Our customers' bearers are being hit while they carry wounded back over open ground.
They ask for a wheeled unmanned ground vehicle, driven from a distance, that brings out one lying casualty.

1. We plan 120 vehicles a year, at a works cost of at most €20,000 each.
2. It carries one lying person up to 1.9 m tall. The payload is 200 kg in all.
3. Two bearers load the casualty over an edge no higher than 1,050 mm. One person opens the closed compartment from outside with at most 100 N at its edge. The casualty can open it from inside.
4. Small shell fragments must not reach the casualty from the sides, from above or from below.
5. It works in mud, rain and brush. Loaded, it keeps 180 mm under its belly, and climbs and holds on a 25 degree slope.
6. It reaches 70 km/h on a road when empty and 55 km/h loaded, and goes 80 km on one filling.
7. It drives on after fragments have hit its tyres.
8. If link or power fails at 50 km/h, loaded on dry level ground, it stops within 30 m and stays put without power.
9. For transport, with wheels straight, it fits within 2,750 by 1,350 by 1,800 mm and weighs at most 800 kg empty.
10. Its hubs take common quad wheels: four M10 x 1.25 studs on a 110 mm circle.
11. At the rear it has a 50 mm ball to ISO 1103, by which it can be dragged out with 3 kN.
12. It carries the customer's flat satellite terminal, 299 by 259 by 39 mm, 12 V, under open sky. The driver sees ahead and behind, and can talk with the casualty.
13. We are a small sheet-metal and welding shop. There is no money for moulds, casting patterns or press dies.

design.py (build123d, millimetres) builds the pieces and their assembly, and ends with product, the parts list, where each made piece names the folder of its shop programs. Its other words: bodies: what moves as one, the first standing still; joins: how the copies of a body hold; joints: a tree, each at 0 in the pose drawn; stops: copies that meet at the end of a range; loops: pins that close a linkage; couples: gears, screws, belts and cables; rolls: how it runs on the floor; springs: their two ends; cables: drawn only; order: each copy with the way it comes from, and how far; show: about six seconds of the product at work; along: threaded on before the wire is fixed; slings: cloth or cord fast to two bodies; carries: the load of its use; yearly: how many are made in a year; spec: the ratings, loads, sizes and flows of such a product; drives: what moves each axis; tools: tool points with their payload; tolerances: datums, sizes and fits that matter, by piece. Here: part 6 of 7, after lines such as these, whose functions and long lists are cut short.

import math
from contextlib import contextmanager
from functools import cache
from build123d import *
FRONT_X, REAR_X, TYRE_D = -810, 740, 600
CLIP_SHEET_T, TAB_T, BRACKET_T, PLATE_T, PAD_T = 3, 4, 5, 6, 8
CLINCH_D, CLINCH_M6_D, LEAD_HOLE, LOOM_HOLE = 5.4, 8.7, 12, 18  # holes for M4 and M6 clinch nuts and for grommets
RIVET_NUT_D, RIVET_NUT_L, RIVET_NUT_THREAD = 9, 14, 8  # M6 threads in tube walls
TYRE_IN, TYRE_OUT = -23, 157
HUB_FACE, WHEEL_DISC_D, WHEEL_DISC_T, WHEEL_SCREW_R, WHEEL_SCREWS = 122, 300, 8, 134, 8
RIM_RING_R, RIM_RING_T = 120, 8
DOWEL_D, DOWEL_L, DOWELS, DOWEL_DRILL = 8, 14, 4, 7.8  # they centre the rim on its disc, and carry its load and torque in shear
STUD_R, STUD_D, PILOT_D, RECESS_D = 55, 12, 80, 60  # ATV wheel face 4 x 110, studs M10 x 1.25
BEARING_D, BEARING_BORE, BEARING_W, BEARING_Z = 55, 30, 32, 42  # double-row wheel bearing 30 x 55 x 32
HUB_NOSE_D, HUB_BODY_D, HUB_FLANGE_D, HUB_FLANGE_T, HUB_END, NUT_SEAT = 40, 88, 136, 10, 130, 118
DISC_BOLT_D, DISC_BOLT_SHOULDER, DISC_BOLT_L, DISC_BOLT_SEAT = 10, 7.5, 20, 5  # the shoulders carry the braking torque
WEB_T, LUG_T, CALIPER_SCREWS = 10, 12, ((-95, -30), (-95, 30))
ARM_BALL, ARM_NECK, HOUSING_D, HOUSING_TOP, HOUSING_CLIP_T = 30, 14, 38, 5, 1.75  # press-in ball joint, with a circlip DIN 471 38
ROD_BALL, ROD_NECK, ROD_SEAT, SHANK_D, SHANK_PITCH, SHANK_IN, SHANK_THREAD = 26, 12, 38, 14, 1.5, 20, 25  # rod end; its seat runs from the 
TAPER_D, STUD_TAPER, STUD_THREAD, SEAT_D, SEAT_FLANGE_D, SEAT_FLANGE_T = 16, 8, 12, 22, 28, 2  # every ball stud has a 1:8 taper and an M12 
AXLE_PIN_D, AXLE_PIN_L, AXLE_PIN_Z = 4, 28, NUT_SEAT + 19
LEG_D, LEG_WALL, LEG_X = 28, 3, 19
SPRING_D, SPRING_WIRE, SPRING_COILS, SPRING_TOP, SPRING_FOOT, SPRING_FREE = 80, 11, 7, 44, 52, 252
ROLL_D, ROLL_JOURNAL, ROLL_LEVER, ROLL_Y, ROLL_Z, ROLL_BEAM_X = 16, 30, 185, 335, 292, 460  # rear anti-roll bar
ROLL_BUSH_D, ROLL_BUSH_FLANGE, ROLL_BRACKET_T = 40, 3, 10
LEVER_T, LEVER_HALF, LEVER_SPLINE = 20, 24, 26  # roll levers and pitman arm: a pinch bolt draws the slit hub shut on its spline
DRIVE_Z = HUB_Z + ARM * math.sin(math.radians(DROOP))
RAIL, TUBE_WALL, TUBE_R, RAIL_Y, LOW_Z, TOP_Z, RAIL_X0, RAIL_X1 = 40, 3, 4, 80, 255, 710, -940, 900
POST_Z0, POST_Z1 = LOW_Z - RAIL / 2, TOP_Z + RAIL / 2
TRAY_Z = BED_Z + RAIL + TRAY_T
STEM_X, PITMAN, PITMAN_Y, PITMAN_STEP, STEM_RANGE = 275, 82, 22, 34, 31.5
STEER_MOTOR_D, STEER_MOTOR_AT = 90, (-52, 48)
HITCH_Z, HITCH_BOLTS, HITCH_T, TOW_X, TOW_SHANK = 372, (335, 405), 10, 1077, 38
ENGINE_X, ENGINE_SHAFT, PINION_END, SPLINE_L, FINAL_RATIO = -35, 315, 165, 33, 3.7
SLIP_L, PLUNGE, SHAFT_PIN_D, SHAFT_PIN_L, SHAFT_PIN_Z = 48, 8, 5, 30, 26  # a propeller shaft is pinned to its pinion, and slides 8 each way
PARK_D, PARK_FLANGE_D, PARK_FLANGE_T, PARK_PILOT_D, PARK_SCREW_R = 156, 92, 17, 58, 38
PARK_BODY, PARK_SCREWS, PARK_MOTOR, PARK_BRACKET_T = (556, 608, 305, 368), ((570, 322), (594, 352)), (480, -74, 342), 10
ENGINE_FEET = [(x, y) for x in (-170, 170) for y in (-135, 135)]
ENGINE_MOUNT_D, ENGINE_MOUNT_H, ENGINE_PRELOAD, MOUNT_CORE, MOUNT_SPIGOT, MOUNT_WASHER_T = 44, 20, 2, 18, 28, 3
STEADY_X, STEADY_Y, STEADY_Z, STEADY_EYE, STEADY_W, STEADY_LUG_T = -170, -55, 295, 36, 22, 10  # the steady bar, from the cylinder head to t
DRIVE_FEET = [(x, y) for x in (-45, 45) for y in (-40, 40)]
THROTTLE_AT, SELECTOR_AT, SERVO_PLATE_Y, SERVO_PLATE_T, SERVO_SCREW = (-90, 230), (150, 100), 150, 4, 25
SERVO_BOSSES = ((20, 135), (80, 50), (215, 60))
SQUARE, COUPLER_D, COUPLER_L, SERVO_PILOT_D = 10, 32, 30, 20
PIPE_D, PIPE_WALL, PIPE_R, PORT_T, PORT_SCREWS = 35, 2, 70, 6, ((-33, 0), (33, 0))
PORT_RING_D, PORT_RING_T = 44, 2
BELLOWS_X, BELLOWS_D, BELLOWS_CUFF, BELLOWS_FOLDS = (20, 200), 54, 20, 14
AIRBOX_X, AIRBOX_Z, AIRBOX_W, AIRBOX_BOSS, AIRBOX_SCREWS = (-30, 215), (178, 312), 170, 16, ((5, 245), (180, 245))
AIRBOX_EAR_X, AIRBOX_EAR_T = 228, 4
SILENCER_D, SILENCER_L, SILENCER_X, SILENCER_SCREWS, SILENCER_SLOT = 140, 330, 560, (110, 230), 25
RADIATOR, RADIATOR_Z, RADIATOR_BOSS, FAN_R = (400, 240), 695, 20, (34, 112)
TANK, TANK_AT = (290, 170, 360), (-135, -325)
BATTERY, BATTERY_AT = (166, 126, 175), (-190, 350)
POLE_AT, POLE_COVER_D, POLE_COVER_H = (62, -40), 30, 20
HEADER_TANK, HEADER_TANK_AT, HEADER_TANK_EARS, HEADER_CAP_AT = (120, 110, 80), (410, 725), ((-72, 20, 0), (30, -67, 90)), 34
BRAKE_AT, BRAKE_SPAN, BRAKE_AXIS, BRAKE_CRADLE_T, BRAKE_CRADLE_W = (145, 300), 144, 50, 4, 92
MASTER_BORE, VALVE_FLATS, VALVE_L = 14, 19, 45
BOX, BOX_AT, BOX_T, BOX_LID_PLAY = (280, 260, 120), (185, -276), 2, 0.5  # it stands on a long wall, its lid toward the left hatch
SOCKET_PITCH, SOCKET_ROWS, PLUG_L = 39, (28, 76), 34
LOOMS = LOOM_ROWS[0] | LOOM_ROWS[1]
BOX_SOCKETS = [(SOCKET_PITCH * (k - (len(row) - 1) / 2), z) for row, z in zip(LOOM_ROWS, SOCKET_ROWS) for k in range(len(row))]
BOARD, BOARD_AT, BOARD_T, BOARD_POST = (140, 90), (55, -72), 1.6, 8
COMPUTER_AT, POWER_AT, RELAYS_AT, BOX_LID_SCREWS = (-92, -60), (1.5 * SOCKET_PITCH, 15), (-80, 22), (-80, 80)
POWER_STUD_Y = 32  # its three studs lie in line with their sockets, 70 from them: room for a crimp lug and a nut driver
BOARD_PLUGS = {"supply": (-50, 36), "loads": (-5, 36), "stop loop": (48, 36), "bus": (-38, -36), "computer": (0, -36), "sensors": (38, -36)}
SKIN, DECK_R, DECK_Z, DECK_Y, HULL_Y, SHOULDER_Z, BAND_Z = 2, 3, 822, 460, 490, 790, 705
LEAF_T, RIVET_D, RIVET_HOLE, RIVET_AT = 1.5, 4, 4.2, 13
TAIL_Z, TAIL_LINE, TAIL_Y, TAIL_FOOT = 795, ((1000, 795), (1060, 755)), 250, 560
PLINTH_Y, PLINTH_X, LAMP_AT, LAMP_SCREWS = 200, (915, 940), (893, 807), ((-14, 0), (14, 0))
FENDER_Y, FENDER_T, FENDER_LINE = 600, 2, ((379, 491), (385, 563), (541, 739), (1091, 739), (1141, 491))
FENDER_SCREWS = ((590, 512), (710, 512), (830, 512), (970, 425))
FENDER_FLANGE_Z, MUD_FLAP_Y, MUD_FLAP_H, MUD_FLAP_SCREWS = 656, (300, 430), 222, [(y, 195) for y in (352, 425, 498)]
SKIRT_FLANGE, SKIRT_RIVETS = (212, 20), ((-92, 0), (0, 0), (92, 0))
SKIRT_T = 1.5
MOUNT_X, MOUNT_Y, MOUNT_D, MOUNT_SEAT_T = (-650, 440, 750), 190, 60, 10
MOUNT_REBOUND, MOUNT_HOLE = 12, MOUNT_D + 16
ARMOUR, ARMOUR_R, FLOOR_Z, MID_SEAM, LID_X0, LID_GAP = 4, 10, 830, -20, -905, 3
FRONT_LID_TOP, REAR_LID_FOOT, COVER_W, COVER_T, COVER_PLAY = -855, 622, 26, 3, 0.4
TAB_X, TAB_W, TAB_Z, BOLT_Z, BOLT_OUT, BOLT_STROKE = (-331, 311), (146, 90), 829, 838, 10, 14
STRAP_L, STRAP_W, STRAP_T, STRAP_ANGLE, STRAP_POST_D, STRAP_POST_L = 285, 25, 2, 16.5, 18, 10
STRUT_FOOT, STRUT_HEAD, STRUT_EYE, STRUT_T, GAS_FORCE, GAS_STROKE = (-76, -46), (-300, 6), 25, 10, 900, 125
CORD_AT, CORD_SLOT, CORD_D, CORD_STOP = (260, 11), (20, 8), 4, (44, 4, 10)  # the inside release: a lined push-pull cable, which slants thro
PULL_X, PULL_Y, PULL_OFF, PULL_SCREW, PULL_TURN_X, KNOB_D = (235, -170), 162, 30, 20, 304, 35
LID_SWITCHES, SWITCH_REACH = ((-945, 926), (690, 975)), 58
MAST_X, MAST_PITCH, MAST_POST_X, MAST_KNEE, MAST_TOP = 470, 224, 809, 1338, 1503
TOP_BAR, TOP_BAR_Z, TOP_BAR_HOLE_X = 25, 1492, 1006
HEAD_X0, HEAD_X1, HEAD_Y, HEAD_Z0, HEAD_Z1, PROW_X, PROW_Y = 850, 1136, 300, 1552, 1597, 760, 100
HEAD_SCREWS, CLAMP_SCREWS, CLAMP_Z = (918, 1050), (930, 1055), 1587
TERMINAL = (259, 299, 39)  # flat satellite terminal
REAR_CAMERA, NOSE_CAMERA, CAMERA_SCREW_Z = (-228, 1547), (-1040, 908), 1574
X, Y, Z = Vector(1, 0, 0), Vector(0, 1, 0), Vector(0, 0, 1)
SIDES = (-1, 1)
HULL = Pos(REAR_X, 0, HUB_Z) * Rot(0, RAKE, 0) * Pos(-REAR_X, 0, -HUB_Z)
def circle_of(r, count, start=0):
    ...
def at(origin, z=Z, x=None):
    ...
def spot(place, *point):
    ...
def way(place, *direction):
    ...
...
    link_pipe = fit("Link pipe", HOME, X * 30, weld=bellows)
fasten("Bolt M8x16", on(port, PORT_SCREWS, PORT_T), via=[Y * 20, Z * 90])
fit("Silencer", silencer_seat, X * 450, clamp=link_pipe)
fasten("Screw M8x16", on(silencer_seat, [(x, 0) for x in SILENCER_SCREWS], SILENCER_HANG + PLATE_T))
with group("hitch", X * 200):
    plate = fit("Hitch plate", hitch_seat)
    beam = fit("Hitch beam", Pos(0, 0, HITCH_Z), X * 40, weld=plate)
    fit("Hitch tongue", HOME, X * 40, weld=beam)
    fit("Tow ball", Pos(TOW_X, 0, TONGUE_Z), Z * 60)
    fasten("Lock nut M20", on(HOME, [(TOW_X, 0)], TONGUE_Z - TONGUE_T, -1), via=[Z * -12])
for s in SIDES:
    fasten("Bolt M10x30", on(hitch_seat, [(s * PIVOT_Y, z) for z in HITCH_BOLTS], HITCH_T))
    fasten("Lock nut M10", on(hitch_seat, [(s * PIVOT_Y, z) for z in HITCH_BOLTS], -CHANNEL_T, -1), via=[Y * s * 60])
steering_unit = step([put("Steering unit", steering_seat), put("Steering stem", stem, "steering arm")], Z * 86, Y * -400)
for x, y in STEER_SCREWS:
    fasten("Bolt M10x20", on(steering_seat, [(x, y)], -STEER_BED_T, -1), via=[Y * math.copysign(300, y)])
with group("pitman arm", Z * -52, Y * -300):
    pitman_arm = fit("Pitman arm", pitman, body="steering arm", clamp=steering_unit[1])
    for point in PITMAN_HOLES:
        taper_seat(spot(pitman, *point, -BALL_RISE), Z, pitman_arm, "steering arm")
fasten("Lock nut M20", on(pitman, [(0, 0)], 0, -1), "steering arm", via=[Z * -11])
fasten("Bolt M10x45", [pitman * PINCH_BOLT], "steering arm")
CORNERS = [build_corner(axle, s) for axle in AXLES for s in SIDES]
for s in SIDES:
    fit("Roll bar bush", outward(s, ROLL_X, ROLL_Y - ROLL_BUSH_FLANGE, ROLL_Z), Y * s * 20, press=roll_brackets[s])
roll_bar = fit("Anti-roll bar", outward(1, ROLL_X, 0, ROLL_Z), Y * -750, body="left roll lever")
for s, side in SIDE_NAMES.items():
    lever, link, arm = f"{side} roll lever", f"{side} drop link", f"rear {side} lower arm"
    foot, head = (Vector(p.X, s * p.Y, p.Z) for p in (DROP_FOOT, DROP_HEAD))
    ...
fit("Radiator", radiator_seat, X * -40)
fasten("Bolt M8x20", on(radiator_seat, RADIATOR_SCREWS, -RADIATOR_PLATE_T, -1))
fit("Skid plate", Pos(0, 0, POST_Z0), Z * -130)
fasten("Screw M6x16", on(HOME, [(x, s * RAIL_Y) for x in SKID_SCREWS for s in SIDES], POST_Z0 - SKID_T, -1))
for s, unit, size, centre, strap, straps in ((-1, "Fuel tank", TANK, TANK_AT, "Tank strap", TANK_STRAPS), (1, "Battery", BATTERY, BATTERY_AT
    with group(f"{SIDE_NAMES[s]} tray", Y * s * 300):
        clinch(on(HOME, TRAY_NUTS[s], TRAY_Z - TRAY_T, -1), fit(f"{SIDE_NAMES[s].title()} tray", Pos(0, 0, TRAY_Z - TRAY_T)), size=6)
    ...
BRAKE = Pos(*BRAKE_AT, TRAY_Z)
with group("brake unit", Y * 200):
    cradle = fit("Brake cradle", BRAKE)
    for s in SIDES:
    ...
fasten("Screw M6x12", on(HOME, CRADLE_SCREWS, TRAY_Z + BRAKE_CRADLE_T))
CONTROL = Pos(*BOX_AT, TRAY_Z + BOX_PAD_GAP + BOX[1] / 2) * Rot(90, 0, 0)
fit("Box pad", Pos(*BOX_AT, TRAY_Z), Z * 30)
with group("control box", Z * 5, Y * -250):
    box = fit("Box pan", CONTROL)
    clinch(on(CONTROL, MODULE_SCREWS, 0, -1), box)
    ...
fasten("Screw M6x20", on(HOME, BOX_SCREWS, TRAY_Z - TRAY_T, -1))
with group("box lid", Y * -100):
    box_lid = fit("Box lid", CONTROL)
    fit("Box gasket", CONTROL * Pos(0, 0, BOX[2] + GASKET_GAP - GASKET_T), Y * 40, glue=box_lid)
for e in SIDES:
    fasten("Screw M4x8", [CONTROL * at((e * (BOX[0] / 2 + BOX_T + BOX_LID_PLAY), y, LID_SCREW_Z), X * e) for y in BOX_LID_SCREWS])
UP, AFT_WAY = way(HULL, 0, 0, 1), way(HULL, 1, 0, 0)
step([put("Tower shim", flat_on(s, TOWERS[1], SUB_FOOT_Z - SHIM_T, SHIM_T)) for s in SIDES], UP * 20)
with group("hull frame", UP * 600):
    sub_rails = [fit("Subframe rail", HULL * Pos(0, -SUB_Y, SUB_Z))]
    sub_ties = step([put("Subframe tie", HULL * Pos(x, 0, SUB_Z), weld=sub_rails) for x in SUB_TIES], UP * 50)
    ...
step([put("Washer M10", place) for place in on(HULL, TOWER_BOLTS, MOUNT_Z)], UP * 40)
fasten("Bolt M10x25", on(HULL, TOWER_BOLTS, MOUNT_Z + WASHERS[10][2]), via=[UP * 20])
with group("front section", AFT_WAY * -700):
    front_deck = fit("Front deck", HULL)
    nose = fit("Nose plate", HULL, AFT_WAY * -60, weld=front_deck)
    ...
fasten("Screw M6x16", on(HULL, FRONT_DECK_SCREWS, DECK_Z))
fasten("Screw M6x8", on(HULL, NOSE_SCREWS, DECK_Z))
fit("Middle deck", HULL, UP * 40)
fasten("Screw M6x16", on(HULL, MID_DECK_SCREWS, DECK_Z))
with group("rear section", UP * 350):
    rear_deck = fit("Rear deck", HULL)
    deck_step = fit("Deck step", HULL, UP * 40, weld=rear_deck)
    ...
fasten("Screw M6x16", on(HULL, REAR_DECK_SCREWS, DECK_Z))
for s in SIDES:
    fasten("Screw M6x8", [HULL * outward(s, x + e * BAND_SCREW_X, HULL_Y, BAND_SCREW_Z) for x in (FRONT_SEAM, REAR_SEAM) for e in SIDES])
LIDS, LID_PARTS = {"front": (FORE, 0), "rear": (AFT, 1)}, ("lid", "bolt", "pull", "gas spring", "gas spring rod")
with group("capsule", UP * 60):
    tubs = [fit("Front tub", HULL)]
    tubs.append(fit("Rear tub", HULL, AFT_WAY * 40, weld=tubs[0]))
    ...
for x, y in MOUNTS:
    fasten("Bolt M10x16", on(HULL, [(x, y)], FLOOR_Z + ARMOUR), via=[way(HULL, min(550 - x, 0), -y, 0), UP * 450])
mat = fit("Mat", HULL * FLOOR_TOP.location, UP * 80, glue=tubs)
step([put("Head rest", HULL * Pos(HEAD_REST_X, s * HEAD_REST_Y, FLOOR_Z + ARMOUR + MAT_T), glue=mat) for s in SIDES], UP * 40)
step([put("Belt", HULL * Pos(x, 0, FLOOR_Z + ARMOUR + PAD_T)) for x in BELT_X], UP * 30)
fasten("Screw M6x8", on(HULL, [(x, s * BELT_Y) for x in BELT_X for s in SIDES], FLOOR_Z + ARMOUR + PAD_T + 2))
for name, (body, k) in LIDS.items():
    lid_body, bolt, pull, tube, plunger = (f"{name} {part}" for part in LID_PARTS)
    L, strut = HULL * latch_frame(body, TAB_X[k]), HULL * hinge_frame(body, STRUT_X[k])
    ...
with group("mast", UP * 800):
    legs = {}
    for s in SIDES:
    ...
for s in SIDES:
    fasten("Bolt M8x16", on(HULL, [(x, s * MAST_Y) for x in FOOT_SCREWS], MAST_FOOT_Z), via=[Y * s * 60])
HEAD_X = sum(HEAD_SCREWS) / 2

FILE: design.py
with group("head", UP * 60):
    head_tray = fit("Head tray", HULL)
    fit("Head prow", HULL, AFT_WAY * -40, weld=head_tray)
    step([put("Head bracket", HULL * Pos(HEAD_X, 0, 0) * facing(-s), weld=head_tray) for s in SIDES], UP * -40)
    step([put("Loom grommet", place) for place in on(HULL, [HEAD_LEAD, SERVICE_LEAD], HEAD_Z0)], UP * 20)
    rear_camera = HULL * at((HEAD_X1, *REAR_CAMERA), X, Y)
    fit("Rear camera", rear_camera, AFT_WAY * 30)
    fasten("Screw M5x10", on(rear_camera, [(s * 26, CAMERA_SCREW_Z - REAR_CAMERA[1]) for s in SIDES], -SKIN, -1))
    fit("Satellite terminal", HULL * Pos(TERMINAL_X, 0, HEAD_Z0 + SKIN), UP * 60)
    for s in SIDES:
        step([put("Terminal clamp", HULL * Pos(x, 0, 0) * facing(-s)) for x in CLAMP_SCREWS], UP * 50)
        seats = [HULL * outward(s, x, HEAD_Y, CLAMP_Z) for x in CLAMP_SCREWS]
        step([put("Washer M6", seat) for seat in seats], Y * s * 10)
        fasten("Screw M6x16", [seat * Pos(0, 0, WASHERS[6][2]) for seat in seats])
        fasten("Lock nut M6", [seat * at((0, 0, -SKIN - CLIP_SHEET_T), -Z) for seat in seats])
    fasten("Screw M5x10", on(HULL * Pos(TERMINAL_X, 0, 0), TERMINAL_SCREWS, HEAD_Z0 + SKIN + TERMINAL_LEDGE + CLIP_SHEET_T))
fasten("Screw M6x16", on(HULL, [(x, s * TOP_BAR_Y) for x in HEAD_SCREWS for s in SIDES], TOP_BAR_Z + TOP_BAR / 2 + CLIP_SHEET_T))

# ---------------------------------------------------------------- wheels
TYRES = []
for corner, U, W, *_ in CORNERS:
    wheel, out = f"{corner} wheel", way(W, 0, 0, 1)
    with group(wheel, out * 250):
        rim = fit("Rim", W, body=wheel)
        ring = fit("Rim ring", W * Pos(0, 0, HUB_FACE - RIM_RING_T), out * 60, body=wheel, weld=rim)
        fit("Rim bead", W * Pos(0, 0, TYRE_OUT - 2), out * 30, body=wheel, weld=rim)
        TYRES.append([wheel, fit("Tyre", W, out * -200, body=wheel, glue=rim)])
        step([put("Dowel", place, wheel, press=ring) for place in on(W, RIM_DOWELS, HUB_FACE - RIM_RING_T)], out * 20)
        fit("Wheel disc", W * Pos(0, 0, HUB_FACE), out * 60, body=wheel)
        fasten("Screw M8x16", on(W, RIM_SCREWS, HUB_FACE + WHEEL_DISC_T), wheel)
    step([put("Wheel nut", place, wheel) for place in on(W, circle_of(STUD_R, 4), HUB_FACE + WHEEL_DISC_T)], out * 40)
for s, side in SIDE_NAMES.items():
    with group(f"{side} fender", Y * s * 250):
        top = fit(f"Fender {side}", HULL)
        skirt = fit("Fender skirt", HULL * side_view(s * (FENDER_Y - SKIRT_T / 2) + SKIRT_T / 2).location, Y * s * 30, weld=top)
        front = HULL * FENDER_FRONT.location * Pos(0, s * SKIRT_RIVET_Y)
        fit("Skirt flange", front * Pos(0, 0, -FENDER_T - SKIRT_T), way(front, 0, 0, -30), weld=skirt)
        step([put("Rivet", place) for place in on(front, SKIRT_RIVETS, 0)], way(front, 0, 0, 10))
        under, screws = HULL * FENDER_BACK.offset(-FENDER_T - SKIRT_T).location, [(s * y, v) for y, v in MUD_FLAP_SCREWS]
        fit("Mud flap", under * Pos(0, 0, SKIRT_T * (s < 0)) * Rot(0, 180 * (s < 0), 0), way(under, 0, 0, -30))
        fasten("Screw M6x12", on(under, screws, FENDER_T + SKIRT_T))
        fasten("Lock nut M6", on(under, screws, 0, -1))
        back = landing(FENDER_BACK, (0, s * (FENDER_Y - 44), 700), X)
        fit("Reflector", HULL * at(back.origin, back.z_dir, Y), AFT_WAY * 20, glue=top)
    fasten("Screw M6x8", on(HULL, [(x, s * y) for x, y in FENDER_SCREWS], FENDER_LINE[2][1]))

# 12 V from the 30 Ah battery, by a 100 A main fuse, 2 x 16 mm2 and two 120 A connectors to the power module, whose main relay the key switch closes.
# Starter, 150 A: 2 x 16 mm2 from the battery's 200 A fuse; the engine's 42 A generator charges through them, by its regulator.
# Drive rail, 12 V 33 A behind the 100 A stop contactor, a blade fuse for each branch:
#   brake actuator 10 A (0.6 A while it holds the brake off, 2 x 2.5 mm2), selector servo 5 A, throttle servo 2 A;
#   by the relay block: starter solenoid 3 A, ignition and engine control unit 3 A and fuel pump 4 A (engine loom), and the final drives' shift motors, 3 A each (front and tail looms).
# Steering rail, 12 V 33 A (45 A peak, 2 x 6 mm2) behind a 50 A fuse and a 70 A relay of its own, which only the key and the stop button's second contact open.
# Standing rail, 12 V 20 A: radiator fan 12.5 A (relay block, front loom), computer 1.3 A, terminal 3.5 A, board 1.2 A, cameras, voice unit, cabin fan and lamps 1.5 A.
# Parking caliper, 10 A for two seconds, by a 15 A fuse ahead of the main relay (brake loom, 2 x 2.5 mm2); its capacitor holds one more stroke.
# Steering motor, brake actuator, parking caliper and servos have their drivers and position sensors built in, and share the board's RS-485 bus in their own cables.
# The board switches only coils and lamps: the contactor (0.2 A), the starter, ignition, pump, fan, front drive and differential lock relays (0.13 A each) and the marker lamps.
# It reads the stop loop, the brake pressure, both lid switches (cabin loom) and, by the sensor loom, coolant temperature, oil pressure, fuel level, gear, engine speed and output shaft speed.
# It starts only in neutral, shifts only at rest, runs the fan by the coolant, drives off only with the lids shut, and holds turn and side tilt together to 0.35 g.
# Above 19 degrees of side slope it warns the driver.
# The stop button's first break contact, in the tail loom, opens the contactor's coil; so do the key, a blown fuse, a pulled plug, a lost link and the controller's watchdog.
# The drive rail then goes dead: the engine stops, the throttle's spring shuts it, and the brake's spring applies it, with no current and no software.
# After a lost link or a fault the steering stays live through that stop. The parking caliper shuts by itself once the drive rail is dead and its shaft stands still.
# Nose camera, voice unit, terminal and rear camera each have an Ethernet link to the computer: in the nose loom, in the cabin loom, and two in the mast loom.
# The antenna has a twin 50 ohm coax of its own, through the box's coaxial connector to the computer's modem and positioning sockets.
# A loom is drawn as one cable, and inside the box as one wire; its ties, the plugs at the units and the hose clips aren't drawn
CABLES = []


def run(points, r, body="chassis"):
    """A cable's points and directions along straight runs, with bends of radius r."""
    edges = rounded_path(points, [0, *[r] * (len(points) - 2), 0], False).order_edges()
    return [[body, edges[0] @ 0, edges[0] % 0], *([body, edge @ 1, edge % 1] for edge in edges)]


def cable(d, points, then=(), finish="black rubber", r=None):
    CABLES.append({"d": d, "finish": finish, "through": [*run(points, r or 4 * d), *then]})


def in_hull(*points):
    return [spot(HULL, *p) for p in points]


LOW_BOW, HIGH_BOW, LANE_Z, SHROUD_X = 656, 684, POST_Z1 + 12, RADIATOR_X - RADIATOR_BOSS
PLUGS = {name: spot(CONTROL, x, BOX[1] / 2 + PLUG_L, z) for name, (x, z) in zip(LOOMS, BOX_SOCKETS)}


def plug(name, up, *inboard):
    """Out of a plug on the control box up to a height, and on by points (y, z) straight across the vehicle."""
    start = PLUGS[name]
    return [start, (start.X, start.Y, up), *((start.X, y, z) for y, z in inboard)]


POLES = [Vector(BATTERY_AT[0] + s * POLE_AT[0], BATTERY_AT[1] + POLE_AT[1], TRAY_Z + BATTERY[2] + POLE_COVER_H) for s in SIDES]
for pole, s, name, finish in zip(POLES, SIDES, ("minus", "plus"), ("black rubber", "red rubber")):
    x, lane, side = 268 - 16 * s, 228 - 6 * s, pole - Vector(0, POLE_COVER_D / 2, POLE_COVER_H / 2)
    cable(9, [*plug(name, LOW_BOW), (x, -230, LOW_BOW), (x, -230, 428), (x, lane, 428), (pole.X, lane, 428), (pole.X, lane, side.Z), side], finish=finish, r=29)
    on_engine = [(pole.X, STARTER_POST[1] + 8, pole.Z + 30)] if s > 0 else [(-310, pole.Y, pole.Z + 30), (-310, 200, 420), (-310, 60, 420), (-270, 60, 420)]  # the starter's post, and earth on the case
    cable(9, [pole, pole + Z * 30, *on_engine], finish=finish, r=29)
ECU_Z = DRIVE_Z + sum(ECU[2:4]) / 2
cable(10, plug("engine", LOW_BOW, (-240, LOW_BOW), (-240, ECU_Z), (-ECU[4], ECU_Z)), r=31)
cable(7, [*plug("sensors", HIGH_BOW), (48, -215, HIGH_BOW), (48, -215, ECU_Z), (48, -ECU[4], ECU_Z)])
PUMP_TOP = Vector(TANK_AT[0] - 45, TANK_AT[1] + 13, TRAY_Z + TANK[2] + 8)
cable(6, [(66, -ECU[4], ECU_Z), (66, -165, ECU_Z), (20, -165, 410), (20, -165, 725), (PUMP_TOP.X, PUMP_TOP.Y, 725), PUMP_TOP], r=20)  # the engine loom runs on to the fuel pump and the level sender
cable(10, [*plug("steering", LOW_BOW, (-238, LOW_BOW), (-238, 335)), (120, -190, 335), (-370, -190, 335), (-370, -120, 551), (FRONT_X + STEM_X + STEER_MOTOR_AT[0] + STEER_MOTOR_D / 2, -120, 551)], r=31)
SELECTOR, THROTTLE = (spot(ENGINE, x, -190, z) for x, z in (SELECTOR_AT, THROTTLE_AT))
cable(6, [*plug("servos", LOW_BOW), (SELECTOR.X, SELECTOR.Y, LOW_BOW), SELECTOR + Z * 39])
cable(6, [SELECTOR - X * 39, (-20, SELECTOR.Y, SELECTOR.Z), (-20, THROTTLE.Y, THROTTLE.Z), THROTTLE + X * 31])
BRAKE_MOTOR = spot(BRAKE, -BRAKE_SPAN / 2 - 60, -23, BRAKE_AXIS + 42)
cable(8, [*plug("brake", HIGH_BOW), (279, -190, HIGH_BOW), (279, -190, 452), (279, 244, 452), (70, 244, 452), (BRAKE_MOTOR.X, 244, BRAKE_MOTOR.Z), BRAKE_MOTOR], r=25)
cable(4, [(235, 244, 448), (255, 250, TRAY_Z + BRAKE_AXIS), spot(BRAKE, 110, -16, BRAKE_AXIS)])  # the pressure sensor's branch
cable(7, [(283, PARK_MOTOR[1], 452), (PARK_MOTOR[0] + 20, PARK_MOTOR[1], 452), Vector(PARK_MOTOR) + (20, 0, 24)])  # and the parking caliper's
cable(7, [*plug("front", LANE_Z, (-112, LANE_Z)), (SHROUD_X, -112, LANE_Z)])
cable(5, [*(Vector(p) + X * 6 for p in plug("front", LANE_Z, (-105.5, LANE_Z))), (FRONT_X + 20, -105.5, LANE_Z), (FRONT_X + 20, -20, LANE_Z), (FRONT_X + 20, -20, DRIVE_Z + SHIFTER[2])], r=28)  # the front shift motor
cable(5, [*plug("nose", LANE_Z + 12, (-130, LANE_Z + 12)), *in_hull((ARCH_LEAD[0] + 90, -130, 700), (ARCH_LEAD[0], -200, ARCH_LEAD[1]), (ARCH_LEAD[0], NOSE_LEAD[1], ARCH_LEAD[1]),
                                                                   (*NOSE_LEAD, ARCH_LEAD[1]), (*NOSE_LEAD, 775))])
cable(14, in_hull((*NOSE_LEAD, 775), (*NOSE_LEAD, 810)), finish="aluminium")  # the plug that frees the front section
cable(5, [*in_hull((*NOSE_LEAD, 810), (*NOSE_LEAD, 850)), spot(nose_camera, 60, 38, 44), spot(nose_camera, 28, 38, 48)])
cable(7, [*plug("tail", 712, (-170, 712)), (400, -125, LANE_Z), (950, -125, LANE_Z), *in_hull((950, *STOP_BUTTON), (TAIL_LINE[1][0] - 36, *STOP_BUTTON))], r=24)
cable(5, [*(Vector(p) + X * 6 for p in plug("tail", 700, (-180, 700))), (400, -110, TOP_Z), (585, -110, TOP_Z), (585, -110, 500), (585, -80, 470), (REAR_X - 15, -80, 470), (REAR_X - 15, -SHIFTER[1] / 2, 470)], r=16)  # the rear shift motor
cable(4, in_hull((985, STOP_BUTTON[0] + 3.5, KEY_SWITCH[1]), (985, *KEY_SWITCH), (TAIL_LINE[1][0] - 36, *KEY_SWITCH)))
for s in SIDES:
    cable(3, [(860, -125, LANE_Z + 5), *in_hull((LAMP_AT[0], -125, 760), (LAMP_AT[0], s * LAMP_LEAD_Y, 760), (LAMP_AT[0], s * LAMP_LEAD_Y, LAMP_AT[1]), (LAMP_AT[0], s * PLINTH_Y, LAMP_AT[1]))])
cable(7, [*plug("cabin", 765, (135, 765)), *in_hull((CABIN_LEAD[0] - 60, 135, 752), (*CABIN_LEAD, 752), (*CABIN_LEAD, 872), (CABIN_LEAD[0] + 20, 290, 905), (640, 305, 910), (640, 305, 940))], r=24)
cable(4, [*in_hull((676, 305, 992), (780, 305, 992), (985, 130, 992), (985, -130, 992), (780, -305, 992), (740, -319, LID_SWITCHES[1][1])), spot(switches[1], -11, 0, PAD_T + 2)])
cable(4, [spot(switches[1], 20, 0, PAD_T + 4), *in_hull((670, -296, LID_SWITCHES[1][1]), (670, -292, 886), (MID_SEAM, -292, 886), (-920, -236, 845), (-925, -236, LID_SWITCHES[0][1])), spot(switches[0], 20, 0, PAD_T + 4)])
for name, (body, k) in LIDS.items():  # the inside releases; wire and sheath are drawn as one cable
    L, (x, y, z), deep = HULL * latch_frame(body, TAB_X[k]), CORD_STOP, -ARMOUR - PULL_OFF
    slant = [spot(L * CORD_SEAT, -height - ARMOUR / 2, 0, height) for height in (7, deep)]
    sheath = [spot(L, x - 4, y, z), spot(L, x + 12, y, z), spot(L * CORD_SEAT, -150, 0, 7), *slant, spot(L, PULL_TURN_X, PULL_Y, deep), spot(L, PULL_X[k] + 24, PULL_Y, deep)]
    CABLES.append({"d": CORD_D, "finish": "black plastic", "through": [[f"{name} bolt", spot(L, STRAP_PIN + 9, y, z), way(L, 1, 0, 0)], *run(sheath, 30, f"{name} lid"),
                                                                       [f"{name} pull", spot(L, PULL_X[k] + PULL_HEEL, PULL_Y, deep), way(L, -1, 0, 0)]]})
cable(4, [*in_hull((604, 305, 962), (MID_SEAM, 305, 962), (-720, 262, 962)), spot(HULL * INLET.location, -30, -60, -20), spot(HULL * INLET.location, -30, -24, -20)])

# The coax crosses the rear lid's hinge in a free bight, clear of the armour's edges, with slack for the open lid
cable(6, [*plug("antenna", 765, (150, 765)), *in_hull((ANTENNA_LEAD[0] - 50, 150, 752), (*ANTENNA_LEAD, 752), (*ANTENNA_LEAD, 872), (490, 285, 905), (430, 296, 930), (150, 296, 930),
                                                     (150, 296, 1050), (150, 255, 1145), (150, 230, 1135))],
      run(in_hull((ANTENNA_AT[0], 205, 1150), (ANTENNA_AT[0], 220, 1175), (ANTENNA_AT[0], 110, 1212), (*ANTENNA_AT, 1212), (*ANTENNA_AT, 1236)), 20, "rear lid"), r=20)
HEAD_FORK = Vector(HEAD_LEAD[0] + 7, -250, 1582)  # the mast loom parts into the terminal's lead and the rear camera's
cable(8, [*plug("mast", 745, (-205, 745)), *in_hull((412, -205, 726), on_leg(726), on_leg(MAST_KNEE), on_leg(1520), (HEAD_LEAD[0] - 3, HEAD_LEAD[1] - 4, 1541),
                                          (HEAD_FORK.X, HEAD_LEAD[1] + 9, HEAD_FORK.Z), HEAD_FORK)], r=25)
cable(6, in_hull(HEAD_FORK, (HEAD_FORK.X, -TERMINAL[1] / 2, HEAD_FORK.Z)))
cable(5, in_hull(HEAD_FORK, (HEAD_FORK.X, REAR_CAMERA[0], HEAD_FORK.Z), (1090, REAR_CAMERA[0], CAMERA_SCREW_Z), (HEAD_X1, REAR_CAMERA[0], CAMERA_SCREW_Z)))
cable(5, in_hull((SERVICE_LEAD[0], -TERMINAL[1] / 2, 1580), (*SERVICE_LEAD, 1580), (*SERVICE_LEAD, 1520), (1096, -200, 1450), (1109, -200, 1392), (1125, -200, 1367)), finish="#8a5a30 rubber")
cable(12, in_hull((1125, -200, 1367), (1138, -200, 1347)), finish="aluminium")  # the service lead's plug

# Inside the control box: the sockets by its floor go to the relay block and the power module, the others to the board, the computer and the power module
in_box = lambda *points: [spot(CONTROL, *p) for p in points]
SOCKET_Y, BOARD_TOP, MODULE_TOP = BOX[1] / 2 - 12, BOARD_POST + BOARD_T, BOX_T + 46
ON_BOARD = {name: (BOARD_AT[0] + x, BOARD_AT[1] + y, BOARD_TOP) for name, (x, y) in BOARD_PLUGS.items()}
SOCKETS = dict(zip(LOOMS, BOX_SOCKETS))
POWER_SIDE, STUD_LUG = POWER_AT[0] - 47, POWER_AT[1] + POWER_STUD_Y + 6
for name, d, y in (("engine", 6, RELAYS_AT[1] + 20), ("front", 6, RELAYS_AT[1] + 20), ("steering", 8, STUD_LUG), ("plus", 9, STUD_LUG), ("minus", 9, STUD_LUG)):
    x, z = SOCKETS[name]
    cable(d, in_box((x, SOCKET_Y, z), (x, y, z)), finish="black rubber" if name == "minus" else "red rubber")
x, z = SOCKETS["servos"]
cable(4, in_box((x, SOCKET_Y, z), (x, POWER_AT[1] + 8, z), (POWER_SIDE, POWER_AT[1] + 8, z)), finish="red rubber")
ON_COMPUTER = {name: (COMPUTER_AT[0] + 16 * k, COMPUTER_AT[1] + 15 - 15 * k, BOX_T + 40) for k, name in enumerate(("nose", "antenna", "cabin", "mast"), -1)}
for name, end in {"sensors": ON_BOARD["sensors"], **ON_COMPUTER, "brake": (POWER_AT[0] - 20, POWER_AT[1], MODULE_TOP), "tail": (POWER_AT[0] + 35, POWER_AT[1], MODULE_TOP)}.items():
    x, z = SOCKETS[name]
    over = z + {"sensors": 32, "mast": 16}.get(name, 0)
    cable(6 if name == "antenna" else 3, in_box((x, SOCKET_Y, z), (x, 100, z), (x, 60, over), (*end[:2], over), end))
for name in ("supply", "stop loop"):
    x, y, _ = ON_BOARD[name]
    cable(3, in_box((max(x, POWER_SIDE + 3), POWER_AT[1] - 20, 34), (x, y, 34), ON_BOARD[name]), finish="red rubber")
for name, bow, end in (("loads", 67, (RELAYS_AT[0] + 24, RELAYS_AT[1] - 9, MODULE_TOP)), ("bus", 61, (POWER_SIDE + 5, POWER_AT[1] - 10, MODULE_TOP)), ("computer", 67, (COMPUTER_AT[0] + 32, COMPUTER_AT[1] - 35, BOX_T + 40))):
    cable(3, in_box(ON_BOARD[name], (*ON_BOARD[name][:2], bow), (*end[:2], bow), end))
cable(3, in_box((POWER_SIDE, POWER_AT[1] - 15, 24), (COMPUTER_AT[0] + 38, COMPUTER_AT[1] + 35, 24)), finish="red rubber")
cable(6, in_box((POWER_SIDE, POWER_AT[1] - 3, 16), (RELAYS_AT[0] + 37, POWER_AT[1] - 3, 16)), finish="red rubber")
# Fuel, coolant and the two brake circuits
cable(10, [(-205, -297, 693), (-205, -220, 693), (-190, -110, 596), (-190, -26, 596)])
cable(25, [(SHROUD_X, 80, 592), (-860, 80, 592), (-720, 70, 612), (-620, 70, 612), (-460, 30, 612), (-313, 30, 612)])
cable(25, [(SHROUD_X, -80, 592), (-860, -80, 592), (-720, -70, 612), (-425, -70, 612), (-400, -70, 440), (-270, -70, 440)], r=80)
cable(8, [(SHROUD_X, 140, 790), *in_hull((-350, 140, 745), (-350, HEADER_TANK_AT[0] - HEADER_TANK[0] / 2, 765))])  # the header tank's vent from the radiator
cable(16, [*in_hull((-356, 380, HEADER_TANK_AT[1] - HEADER_TANK[1] / 2), (-356, 380, 600)), (-350, 130, 520), (-350, 10, 460), (-270, 10, 460)], r=50)  # and its feed to the pump
FRONT_PORT, REAR_PORT = spot(BRAKE, BRAKE_SPAN / 2 + 100, 0, BRAKE_AXIS), spot(BRAKE * REAR_OUTLET.location, 0, 0, VALVE_L)
BRAKE_LINES = {"front": [FRONT_PORT, FRONT_PORT + X * 30, (345, 205, 325), (-365, 205, 325), (-365, 120, 325), (-480, 88, 300), (-955, 88, 300)],
               "rear": [REAR_PORT, REAR_PORT - Y * 30, (400, 88, 335), (560, 88, 335), (600, 88, 300), (915, 88, 300)]}
# Each hose is clipped to the upper arm, and hangs from there to its caliper in a loop that has slack at full lock and droop
for corner, U, _, hand, arm in CORNERS:
    axle, s = corner.split()[0], math.copysign(1, U.position.Y)
    line, x, ahead, caliper = BRAKE_LINES[axle], BRAKE_LINES[axle][-1][0], -s * AXLES[axle][1], U * facing(hand)
    start = [*line, (x, 88, 500)] if s > 0 else [(x, 88, 470), (x, 30, 500)]
    cable(6, [*start, (x, s * 160, 500)], [[f"{corner} upper arm", spot(arm, ahead * 52, 140, LEG_D / 2 + 3), way(arm, ahead * 0.3, 1, 0)],
                                           [f"{corner} upright", spot(caliper, -150, 0, -100) - Z * 30, way(caliper, -0.3, 0, 0) - Z],
                                           [f"{corner} upright", spot(caliper, -128, 0, -50) - Z * 65, way(U, 0, 0, 1) + Z * 0.3],
                                           [f"{corner} upright", spot(caliper, -122, 0, 44), way(U, 0, 0, 1)]])

# ================================================================ pieces
GREEN, BLACK, ZINC = "#33422f paint", "#1b1c1b paint", "zinc steel"
MILD, STRONG, HARD, LIGHT = "mild steel S235", "structural steel S355", "wear steel 450 HB", "aluminium 5052-H32"
PIECES = {}


def made(material, finish, *names):
    PIECES.update({name: {"folder": name.lower().replace(" ", "_"), "material": material, "finish": finish} for name in names})


def bought(what, finish, material, grams, **threads):
    """One unit as it is sold; grams gives each of its pieces with its mass, threads their threads by the piece's name."""
    for name, mass in grams.items():
        PIECES[name] = {"bought": what, "finish": finish, "material": material, "grams": mass}
        if key := threads.get(name.lower().replace(" ", "_")):
            PIECES[name]["threads"] = key


def male(d, pitch, z0, z1):
    return [{"male": True, "d": d, "pitch": pitch, "from": [0, 0, z0], "to": [0, 0, z1]}]


def tapped(d, pitch, points, depth, face=Plane.XY):
    return [{"male": False, "d": d, "pitch": pitch, "from": face.from_local_coords((*p, 0)), "to": face.from_local_coords((*p, depth))} for p in points]


made(MILD, BLACK, "Lower rail", "Upper rail", "Frame tie", "Cross member", "Pivot post", "Clevis", "Radiator plate", "Silencer bracket",
     "Front tower", "Middle tower", "Rear tower", "Hitch beam", "Left tray", "Right tray", "Brake cradle", "Brake cheek", "Servo plate",
     "Rim ring", "Rim bead", "Box pan", "Box lid", "Hold down")
made(STRONG, BLACK, "Steering bed", "Toe plate", "Pitman arm", "Upright web", "Lower lug", "Steering lug", "Bearing barrel", "Arm leg", "Arm eye", "Arm apex", "Saddle", "Arm rib", "Wheel disc",
     "Drive bed", "Engine bed", "Steady lug", "Parking bracket", "Tower ledge", "Hitch plate", "Hitch tongue", "Mudguard stay", "Mudguard bow", "Mudguard strap", "Rim", "Taper seat", "Roll bar beam", "Roll bar bracket", "Roll lever")
made(STRONG, GREEN, "Subframe rail", "Subframe tie", "Subframe foot", "Outrigger", "Ledge rail", "Hatch stop")
made(MILD, GREEN, "Anchor pad", "Hanger", "Deck bar", "Mast pad", "Mount seat", "Arch doubler", "Vent frame", "Splash strip", "Bilge strap", "Nose bilge strap",
     "Front deck", "Middle deck", "Rear deck", "Deck step", "Nose plate", "Nose cheek left", "Nose cheek right", "Arch wall left", "Arch wall right", "Bay wall",
     "Side panel left", "Side panel right", "Side band", "Hatch", "Lock plate", "Rim flap", "Tail plate", "Tail corner left", "Tail corner right", "Tail visor",
     "Plinth", "Lashing eye", "Fender ledge", "Vent hood", "Nose seam cover", "Front lid edge", "Rear lid edge", "Tail seam cover", "Handle",
     "Roof pad", "Wall lug", "Lid lug", "Strut foot", "Strut arm", "Front latch tab", "Rear latch tab", "Front keeper", "Rear keeper", "Strap post",
     "Mast front leg", "Mast rear leg left", "Mast rear leg right", "Mast foot left", "Mast foot right", "Lower brace", "Upper brace", "Top bar", "Cross bar",
     "Head tray", "Head prow", "Head bracket", "Terminal clamp")
made(HARD, GREEN, "Front tub", "Rear tub", "Nose hood", "Capsule nose", "Capsule spine", "Capsule quarter left", "Capsule quarter right", "Capsule jamb", "Front lid", "Rear lid", "Seam lap")
made(LIGHT, "#2b2c2e paint", "Fender left", "Fender right", "Fender skirt", "Skirt flange", "Mud flap", "Skid plate")
made(LIGHT, GREEN, "Mudguard", "Mudguard bead")
made(LIGHT, "aluminium", "Heat shield", "Airbox shield")
made("spring steel", "blackened steel", "Brake spring")
made(MILD, ZINC, "Lock cam", "Tower shim")
made("steel C45", ZINC, "Hub", "Pivot sleeve", "Spring collar")
made("aluminium 7075-T6", "aluminium", "Tie rod")
made("stainless steel 420", "stainless steel", "Brake disc", "Parking disc")
made("stainless steel 304", "stainless steel", "Header pipe", "Link pipe", "Exhaust flange")
made("acetal (POM)", "black plastic", "Pivot bush", "Floating bush")
made("foam", "black foam", "Mat", "Head rest", "Box gasket")
made("rubber EPDM", "black rubber", "Box pad")
made("FR4", "green", "Interface board")

CAST, STEEL, TOUGH, PLASTIC = "aluminium A380", "steel C45", "steel 42CrMo4", "PA6-GF30"
bought("quad engine, four-stroke petrol motor 500 cm3 26 kW, liquid cooled, with belt variator, range gearbox, starter, 12 V 500 W generator, regulator, injection control unit, "
       "and sensors for coolant temperature, oil pressure, gear, crank speed and output speed", "aluminium", CAST,
       {"Engine": 62000, "Engine output": 3500, "Control spindle": 80},
       engine=tapped(10, 1.5, ENGINE_FEET, 20, level(ENGINE_DROP)) + tapped(8, 1.25, SERVO_BOSSES, -16, side_view(-SERVO_PLATE_Y)) + tapped(8, 1.25, PORT_SCREWS, -14, PORT)
       + tapped(6, 1, [(AIRBOX_EAR_X, 0)], -16, level(AIRBOX_Z[0])) + tapped(10, 1.5, [(STEADY_Y, STEADY_Z)], -20, STEADY_SEAT))
bought(f"centre-bonded rubber engine mount {ENGINE_MOUNT_D} x {ENGINE_MOUNT_H + ENGINE_PRELOAD}, 100 N/mm, with steel sleeve", "black rubber", "rubber NR", {"Engine mount": 95})
bought(f"rebound rubber {ENGINE_MOUNT_D} x {ENGINE_MOUNT_H + ENGINE_PRELOAD}, 100 N/mm, with bonded washer", "black rubber", "rubber NR", {"Engine rebound rubber": 60})
bought(f"adjustable engine steady bar {RAIL_Y - STEADY_Y} mm with two bushed eyes for M10, 1000 N/mm", ZINC, STEEL, {"Steady bar": 340})
bought(f"Oldham coupling {COUPLER_D} x {COUPLER_L}, square bores {SQUARE}, 30 N m, for 1 mm of offset", "blackened steel", STEEL, {"Coupler": 140})
bought("quad final drive, bevel gearbox 3.7:1 with differential, and a 12 V 36 W shift motor for free, driven and locked", "aluminium", CAST, {"Final drive": 4800, "Final drive pinion": 700, "Final drive output": 3600},
       final_drive=tapped(10, 1.5, DRIVE_FEET, 20, level(FOOT_DROP)))
bought(f"propeller shaft with two joints and a greased slip sleeve, {2 * PLUNGE} mm of plunge", "blackened steel", TOUGH, {"Propeller shaft": 2200})
bought(f"propeller shaft with two joints, a brake flange and a greased slip sleeve, {2 * PLUNGE} mm of plunge", "blackened steel", TOUGH, {"Flanged propeller shaft": 3000},
       flanged_propeller_shaft=tapped(8, 1.25, PARK_BOLTS, PARK_FLANGE_T - DISC_BOLT_SEAT))
bought(f"spring pin ISO 8752 {SHAFT_PIN_D} x {SHAFT_PIN_L}", "blackened steel", "spring steel", {"Shaft pin": 3})
bought(f"electric parking caliper 12 V 120 W, 400 N m on a {PARK_D} mm disc, floating, with self-locking screw, controller, reserve capacitor, shaft speed sensor and hand release", BLACK, CAST,
       {"Parking caliper": 1600}, parking_caliper=tapped(10, 1.5, PARK_SCREWS, -17, PARK_SEAT))
bought("constant-velocity half shaft with boots", "blackened steel", TOUGH, {"Inner joint": 1100, "Half shaft": 1300, "Outer joint": 1400},
       outer_joint=male(20, 1.5, NUT_SEAT + 24, NUT_SEAT - 2))
bought("double-row wheel bearing 30 x 55 x 32, sealed", "steel", "bearing steel 100Cr6", {"Bearing outer ring": 170, "Bearing inner ring": 130})
bought("circlip DIN 472 55 x 2", "blackened steel", "spring steel", {"Circlip": 8})
PIECES["Outer joint"]["finish"] = ZINC
STUD = male(STUD_THREAD, 1.75, STUD_END, SEAT_Z1 - 1.5)
bought(f"press-in ball joint {HOUSING_D} mm, stud with 1:{STUD_TAPER} taper and M{STUD_THREAD}", ZINC, TOUGH, {"Ball joint socket": 160, "Ball joint stud": 165}, ball_joint_stud=STUD)
bought(f"circlip DIN 471 {HOUSING_D} x {HOUSING_CLIP_T}", "blackened steel", "spring steel", {"Ball joint clip": 6})
for hand in ("Left", "Right"):
    socket, stud = f"{hand}-hand rod end socket", f"{hand}-hand rod end stud"
    bought(f"tie rod end, shank M{SHANK_D} x {SHANK_PITCH} {hand.lower()}-hand, stud with 1:{STUD_TAPER} taper and M{STUD_THREAD}", ZINC, TOUGH, {socket: 130, stud: 120})
    PIECES[socket]["threads"] = [{"male": True, "d": SHANK_D, "pitch": SHANK_PITCH, "from": [ROD_SEAT + SHANK_IN, 0, 0], "to": [ROD_BALL / 2 + 7, 0, 0]}]
    PIECES[stud]["threads"] = STUD
bought(f"thin nut M{SHANK_D} x {SHANK_PITCH} left-hand, 21 across flats", ZINC, STEEL, {"Left-hand thin nut": 12})
PIECES["Left-hand thin nut"]["threads"] = tapped(SHANK_D, SHANK_PITCH, [(0, 0)], HEXAGON[SHANK_D][2])
bought(f"splined anti-roll torsion bar {ROLL_D} mm, hardened and shot-peened, splines {LEVER_SPLINE}", "blackened steel", "spring steel", {"Anti-roll bar": 1550})
bought(f"flanged polyurethane bush {ROLL_JOURNAL} x {ROLL_BUSH_D}", "black plastic", "TPE", {"Roll bar bush": 14})
bought("drop link with two spherical eyes 10 mm, adjustable about 80 mm", ZINC, TOUGH, {"Drop link": 110, "Drop link ball": 35})
bought(f"shouldered brake disc bolt M8 x {DISC_BOLT_L}, shoulder {DISC_BOLT_D}", ZINC, TOUGH, {"Disc bolt": 14}, disc_bolt=male(8, 1.25, -DISC_BOLT_L, -DISC_BOLT_SHOULDER))
bought(f"coil-over damper 310 mm, 83 mm stroke, spring 63 N/mm and {SPRING_FREE} mm free", "blackened steel", STEEL, {"Damper body": 1100, "Damper rod": 600, "Coil spring": 1400})
PIECES["Coil spring"]["material"] = "spring steel"
CALIPER_THREADS = tapped(8, 1.25, CALIPER_SCREWS, 18, level(BEARING_Z + WEB_T))
bought("floating brake caliper with two 27 mm pistons and pads", BLACK, CAST, {"Caliper": 950}, caliper=CALIPER_THREADS)
bought("floating brake caliper with one 27 mm piston and pads", BLACK, CAST, {"Rear caliper": 800}, rear_caliper=CALIPER_THREADS)
bought("airless quad tyre 600 x 180 for a 330 mm rim", "black rubber", "rubber NR", {"Tyre": 10500})
bought("knurled wheel stud M10 x 1.25", ZINC, STEEL, {"Wheel stud": 28}, wheel_stud=male(10, 1.25, 32, HUB_FLANGE_T))
bought("flanged cap wheel nut M10 x 1.25", "chrome", STEEL, {"Wheel nut": 45}, wheel_nut=tapped(10, 1.25, [(0, 0)], 20))
bought("flanged castle nut M20 x 1.5", ZINC, STEEL, {"Axle nut": 85}, axle_nut=tapped(20, 1.5, [(0, 0)], 22))
bought(f"spring pin ISO 8752 {AXLE_PIN_D} x {AXLE_PIN_L}", "blackened steel", "spring steel", {"Axle pin": 2})
bought("steering motor 12 V 400 W with planetary and worm gearbox 450:1, end stops, driver and absolute angle sensor", "aluminium", CAST, {"Steering unit": 5600, "Steering stem": 900},
       steering_unit=tapped(10, 1.5, STEER_SCREWS, 18), steering_stem=male(20, 2.5, STEM_Z - STEM_THREAD, STEM_Z + 1))
bought("sealed servo 12 V 6 N m, RS-485", "black plastic", CAST, {"Throttle servo": 330, "Throttle servo output": 50}, throttle_servo=tapped(5, 0.8, servo_screws(), 10))
bought("sealed servo 12 V 25 N m, RS-485", "black plastic", CAST, {"Selector servo": 850, "Selector servo output": 50}, selector_servo=tapped(5, 0.8, servo_screws(), 10))
bought("back-driving ball screw actuator 12 V 120 W 2 kN, 30 mm, with driver, potentiometer, a holding clutch that lets go without current, a braking shunt and hand release screw", "aluminium", CAST,
       {"Brake actuator": 1900, "Brake rod": 300}, brake_actuator=tapped(6, 1, ACTUATOR_SCREWS, -12, end_view(-BRAKE_SPAN / 2)),
       brake_rod=[{"male": True, "d": 8, "pitch": 1.25, "from": [PUSH_X + 12, 0, BRAKE_AXIS], "to": [PUSH_X - 3, 0, BRAKE_AXIS]}])
bought(f"tandem master cylinder {MASTER_BORE} mm with reservoir and pressure sensor", "aluminium", CAST, {"Master cylinder": 520, "Master piston": 90},
       master_cylinder=tapped(6, 1, BRAKE_SCREWS, 12, end_view(BRAKE_SPAN / 2)) + tapped(10, 1, [(0, 0)], -11, REAR_OUTLET), master_piston=tapped(8, 1.25, [(0, BRAKE_AXIS)], 15, end_view(PUSH_X)))
bought("brake pressure limiting valve 3.4 MPa, M10 x 1", ZINC, STEEL, {"Limiting valve": 80}, limiting_valve=male(10, 1, -10, 0))
bought("airbox with filter, clip-on lid, hose clip and two M6 inserts", "black plastic", "PP", {"Airbox": 1300}, airbox=tapped(6, 1, AIRBOX_SCREWS, AIRBOX_BOSS, side_view(AIRBOX_SHIELD_Y)))
bought(f"weld-in exhaust bellows {PIPE_D} x {BELLOWS_X[1] - BELLOWS_X[0]} with liner, 20 mm of travel each way", "stainless steel", "stainless steel 304", {"Exhaust bellows": 380})
bought(f"copper exhaust crush ring {PORT_RING_D} mm", "copper", "copper", {"Exhaust ring": 6})
bought("silencer with pipe clamp", "stainless steel", "stainless steel 304", {"Silencer": 3800}, silencer=tapped(8, 1.25, [(x, 0) for x in SILENCER_SCREWS], -13, level(SILENCER_HANG)))
bought("radiator with fan 12 V 150 W", BLACK, CAST, {"Radiator": 4300}, radiator=tapped(8, 1.25, RADIATOR_SCREWS, 18))
bought("coolant header tank 1 l with pressure cap", "white plastic", "PP", {"Header tank": 260})
bought("fuel tank 16 l with vented cap, level sender and pump 12 V 40 W", "black plastic", "HDPE", {"Fuel tank": 2600})
for name, length, grams in (("Tank strap", 950, 210), ("Battery strap", 530, 190)):
    bought(f"ratchet strap {STRAP_W} x {length} with end plates, 5 kN", "black fabric", "fabric", {name: grams})
bought("AGM battery 12 V 30 Ah with covered terminals, 100 A main fuse and 200 A starter fuse", "black plastic", "PP", {"Battery": 9800})
bought("tow ball 50 mm ISO 1103, shank M20", "chrome", STEEL, {"Tow ball": 750}, tow_ball=male(20, 2.5, -TOW_SHANK, -4))
bought("fanless computer 12 V 15 W with four Ethernet ports, LTE modem, satellite positioning, their two antenna sockets and inertial sensor", "aluminium", CAST, {"Computer": 380})
bought("power module 12 V 100 A with main relay, stop contactor, steering relay, 50 A steering fuse, blade fuses and three M6 studs", "black plastic", PLASTIC, {"Power module": 420})
bought("relay block with six plug-in relays 12 V 20 A, coils 90 ohm", "black plastic", PLASTIC, {"Relay block": 170})
for kind, what, colour in (("Plus", "one pin 120 A", "red"), ("Minus", "one sleeve 120 A", "black"), ("Steering", "two poles 60 A and bus", "black"),
                           ("Drive", "four poles 20 A and six poles 5 A", "black"), ("Signal", "twelve poles 5 A", "grey"), ("Data", "two Ethernet links and four poles 5 A", "blue"), ("Coax", "two 50 ohm coaxial contacts", "green")):
    bought(f"keyed and coded IP67 panel connector M20 with plug, {what}", f"{colour} plastic", PLASTIC, {f"{kind} connector": 35})
    PIECES[f"{kind} connector"]["threads"] = male(20, 1.5, -12, 0)
bought("gland nut M20 x 1.5", "black plastic", PLASTIC, {"Connector nut": 3}, connector_nut=tapped(20, 1.5, [(0, 0)], 5))
bought("mushroom stop button 22 mm, two break contacts 10 A", "red plastic", PLASTIC, {"Stop button": 50}, stop_button=male(22, 1.5, -14, 0))
bought("key switch 22 mm, 12 V 10 A, IP65", "chrome", "zinc", {"Key switch": 55}, key_switch=male(22, 1.5, -14, 0))
bought("panel nut M22 x 1.5", ZINC, STEEL, {"Panel nut": 8}, panel_nut=tapped(22, 1.5, [(0, 0)], 5))
bought("torque hinge 44 mm, 3.5 N m", "stainless steel", "stainless steel 304", {"Hatch hinge leaf": 22, "Hatch hinge strap": 14})
bought("weld-on narrow hinge 80 mm", GREEN, MILD, {"Flap hinge leaf": 30, "Flap hinge strap": 16})
bought("quarter-turn lock 22 mm", "chrome", "zinc", {"Hatch lock": 45, "Hatch lock barrel": 22}, hatch_lock=male(22, 1.5, -14, 0), hatch_lock_barrel=tapped(5, 0.8, [(0, 0)], 12, level(CAM_Z)))
bought("rubber buffer 20 x 15, M6", "black rubber", "rubber NR", {"Hatch buffer": 9}, hatch_buffer=tapped(6, 1, [(0, 0)], -8))
bought("flush quarter-turn latch", "stainless steel", "stainless steel 304", {"Flap latch": 90, "Flap latch cam": 55}, flap_latch=tapped(4, 0.7, [(-50, 0), (50, 0)], -6, level(-SKIN)))
bought("self-adhesive reflector", "#d9641e plastic", "acrylic", {"Reflector": 25})
bought("LED marker lamp 12 V 0.5 W", "chrome", "PC", {"Marker lamp": 6})
bought(f"centre-bonded rubber mount {MOUNT_D} x 40, 600 N/mm, steel core tapped M10", "black rubber", "rubber NR", {"Capsule mount": 220},
       capsule_mount=tapped(10, 1.5, [(0, 0)], 20, level(-MOUNT_SEAT_T - MOUNT_REBOUND)) + tapped(10, 1.5, [(0, 0)], -14, level(FLOOR_Z - MOUNT_Z)))
bought(f"rebound rubber {MOUNT_D} x {MOUNT_REBOUND} with bonded washer", "black rubber", "rubber NR", {"Capsule rebound rubber": 100})
for name, grams in (("Front sill seal", 15), ("Rear sill seal", 11), ("Front hinge seal", 15), ("Rear hinge seal", 13), ("Seam seal", 13)):
    bought(f"self-adhesive EPDM sponge seal, cut to length as the {name.lower()}", "black foam", "foam", {name: grams})
bought(f"red webbing pull strap {STRAP_W} x {STRAP_L} with two eyelets", "#d9402a fabric", "fabric", {"Release strap": 14})
bought("inductive proximity switch 12 V, IP67, 4 mm range", "black plastic", PLASTIC, {"Lid switch": 20})
bought(f"gas spring {GAS_FORCE} N, {GAS_STROKE} mm stroke, oil-damped at its end, with eyes", "blackened steel", STEEL, {"Gas spring": 220, "Gas spring rod": 120})
bought("weld-on slam bolt 10 mm with bevelled nose, spring 30 N", GREEN, MILD, {"Spring bolt case": 60, "Spring bolt": 70}, spring_bolt=tapped(6, 1, [(STRAP_PIN, 0)], -12, level(STRAP_Z)))
bought(f"turn-to-lock pull control with knob {KNOB_D} and PTFE-lined push-pull cable, {BOLT_STROKE} mm stroke", ZINC, "zinc", {"Pull case": 70, "Pull knob": 40})
PIECES["Pull knob"]["finish"] = "red plastic"
bought(f"weld-on stop for a {CORD_D} mm cable sheath", GREEN, MILD, {"Cable stop": 6})
bought("low-head shoulder screw 10 x 10, M8", ZINC, TOUGH, {"Hinge pin": 16}, hinge_pin=male(8, 1.25, -8, 0))
bought("low-head shoulder screw 12 x 25, M10", ZINC, TOUGH, {"Strut pin": 38}, strut_pin=male(10, 1.5, -STRUT_T, 0))
bought("blind rivet nut M6, knurled, small countersunk head", ZINC, MILD, {"Rivet nut": 4}, rivet_nut=tapped(6, 1, [(0, 0)], RIVET_NUT_THREAD, level(-RIVET_NUT_L)))
bought("patient belt 50 mm with buckle and end plates", "black fabric", "fabric", {"Belt": 190})
bought("two-way voice unit 12 V 5 W, speaker and microphone", "black plastic", "ABS", {"Voice unit": 180})
bought("twin fan 12 V 3 W", "black plastic", PLASTIC, {"Cabin fan": 90})
bought("stub antenna for LTE and satellite positioning, two coaxial leads, stud M16", "black plastic", "ASA", {"Antenna": 80}, antenna=male(16, 2, -22, 0))
bought("turret camera 12 V 4 W, IP67", "black plastic", CAST, {"Nose camera": 320}, nose_camera=tapped(5, 0.8, [(0, -22), (0, 22)], 10))
bought("turret camera 12 V 5 W with infrared light, IP67", "#2a2a2c plastic", CAST, {"Rear camera": 480}, rear_camera=tapped(5, 0.8, [(s * 26, CAMERA_SCREW_Z - REAR_CAMERA[1]) for s in SIDES], 10))
bought("flat satellite terminal 12 V 40 W with its mounting frame", "white plastic", "ASA", {"Satellite terminal": 1400}, satellite_terminal=tapped(5, 0.8, TERMINAL_SCREWS, TERMINAL_LEDGE))
bought("ribbed rubber plug for 32 mm tube, with cable hole", "#33422f rubber", "rubber EPDM", {"Tube cap": 8})
for name, size in (("Lead grommet", f"{LEAD_HOLE} x {SKIN}"), ("Loom grommet", f"{LOOM_HOLE} x {SKIN}"), ("Floor grommet", f"{LOOM_HOLE} x {ARMOUR}"), ("Cord grommet", f"oval {CORD_SLOT[0]} x {CORD_SLOT[1]} x {ARMOUR}")):
    bought(f"rubber grommet {size}", "black rubber", "rubber EPDM", {name: 1})
for name in ("Engine output", "Control spindle", "Final drive pinion", "Final drive output", "Steering stem", "Throttle servo output", "Selector servo output", "Brake rod"):
    PIECES[name].update(material=TOUGH, finish="steel")  # the shafts of units with cast cases
STANDARDS = {"Screw": "ISO7380", "Bolt": "ISO4017", "Lock nut": "ISO7040", "Nut": "ISO4032", "Washer": "ISO7089"}

PIECES.update({name: {"bought": f"{STANDARDS[name.rpartition(' ')[0]]} {name.rpartition(' ')[2]}"} for name in PLACES if name.rpartition(" ")[0] in STANDARDS})
for name in ("Screw M4x6", "Screw M4x8", "Screw M6x8", "Screw M6x16"):  # those that show on the hull
    PIECES[name]["finish"] = "stainless steel"
PIECES.update({f"Clinch nut M{d}": {"bought": f"CLINCH M{d}"} for d in (4, 6)})
GRIPS = {"Rivet": SKIN + LEAF_T, "Arch rivet": 2 * SKIN, "Seam rivet": ARMOUR + COVER_T, "Pad rivet": ARMOUR + BRACKET_T}
PIECES.update({name: {"bought": f"RIVET {RIVET_D}x{grip}", "finish": "stainless steel" if name == "Rivet" else GREEN} for name, grip in GRIPS.items()})
PIECES.update({"Thin nut M14": {"bought": "ISO4035 M14x1.5"}, "Dowel": {"bought": f"ISO2338 {DOWEL_D}x{DOWEL_L}"}, "Board standoff": {"bought": f"STANDOFF M3x{BOARD_POST}"}})

WHEEL_TURN = 360 * FINAL_RATIO


def springing(front, rear):
    """The arms' angles as the vehicle crosses a bump."""
    return {f"{axle} {side} suspension": angle for axle, angle in (("front", front), ("rear", rear)) for side in SIDE_NAMES.values()}


def copies(name, piece):
    return [piece.moved(place) for place in PLACES[name]]


if __name__ == "__main__":
    assembly = Compound(children=[
        *copies("Lower rail", make_lower_rail()),  # Lower rail
        *copies("Frame tie", make_frame_tie()),  # Frame tie
        *copies("Drive bed", make_drive_bed()),  # Drive bed
        *copies("Engine bed", make_engine_bed()),  # Engine bed
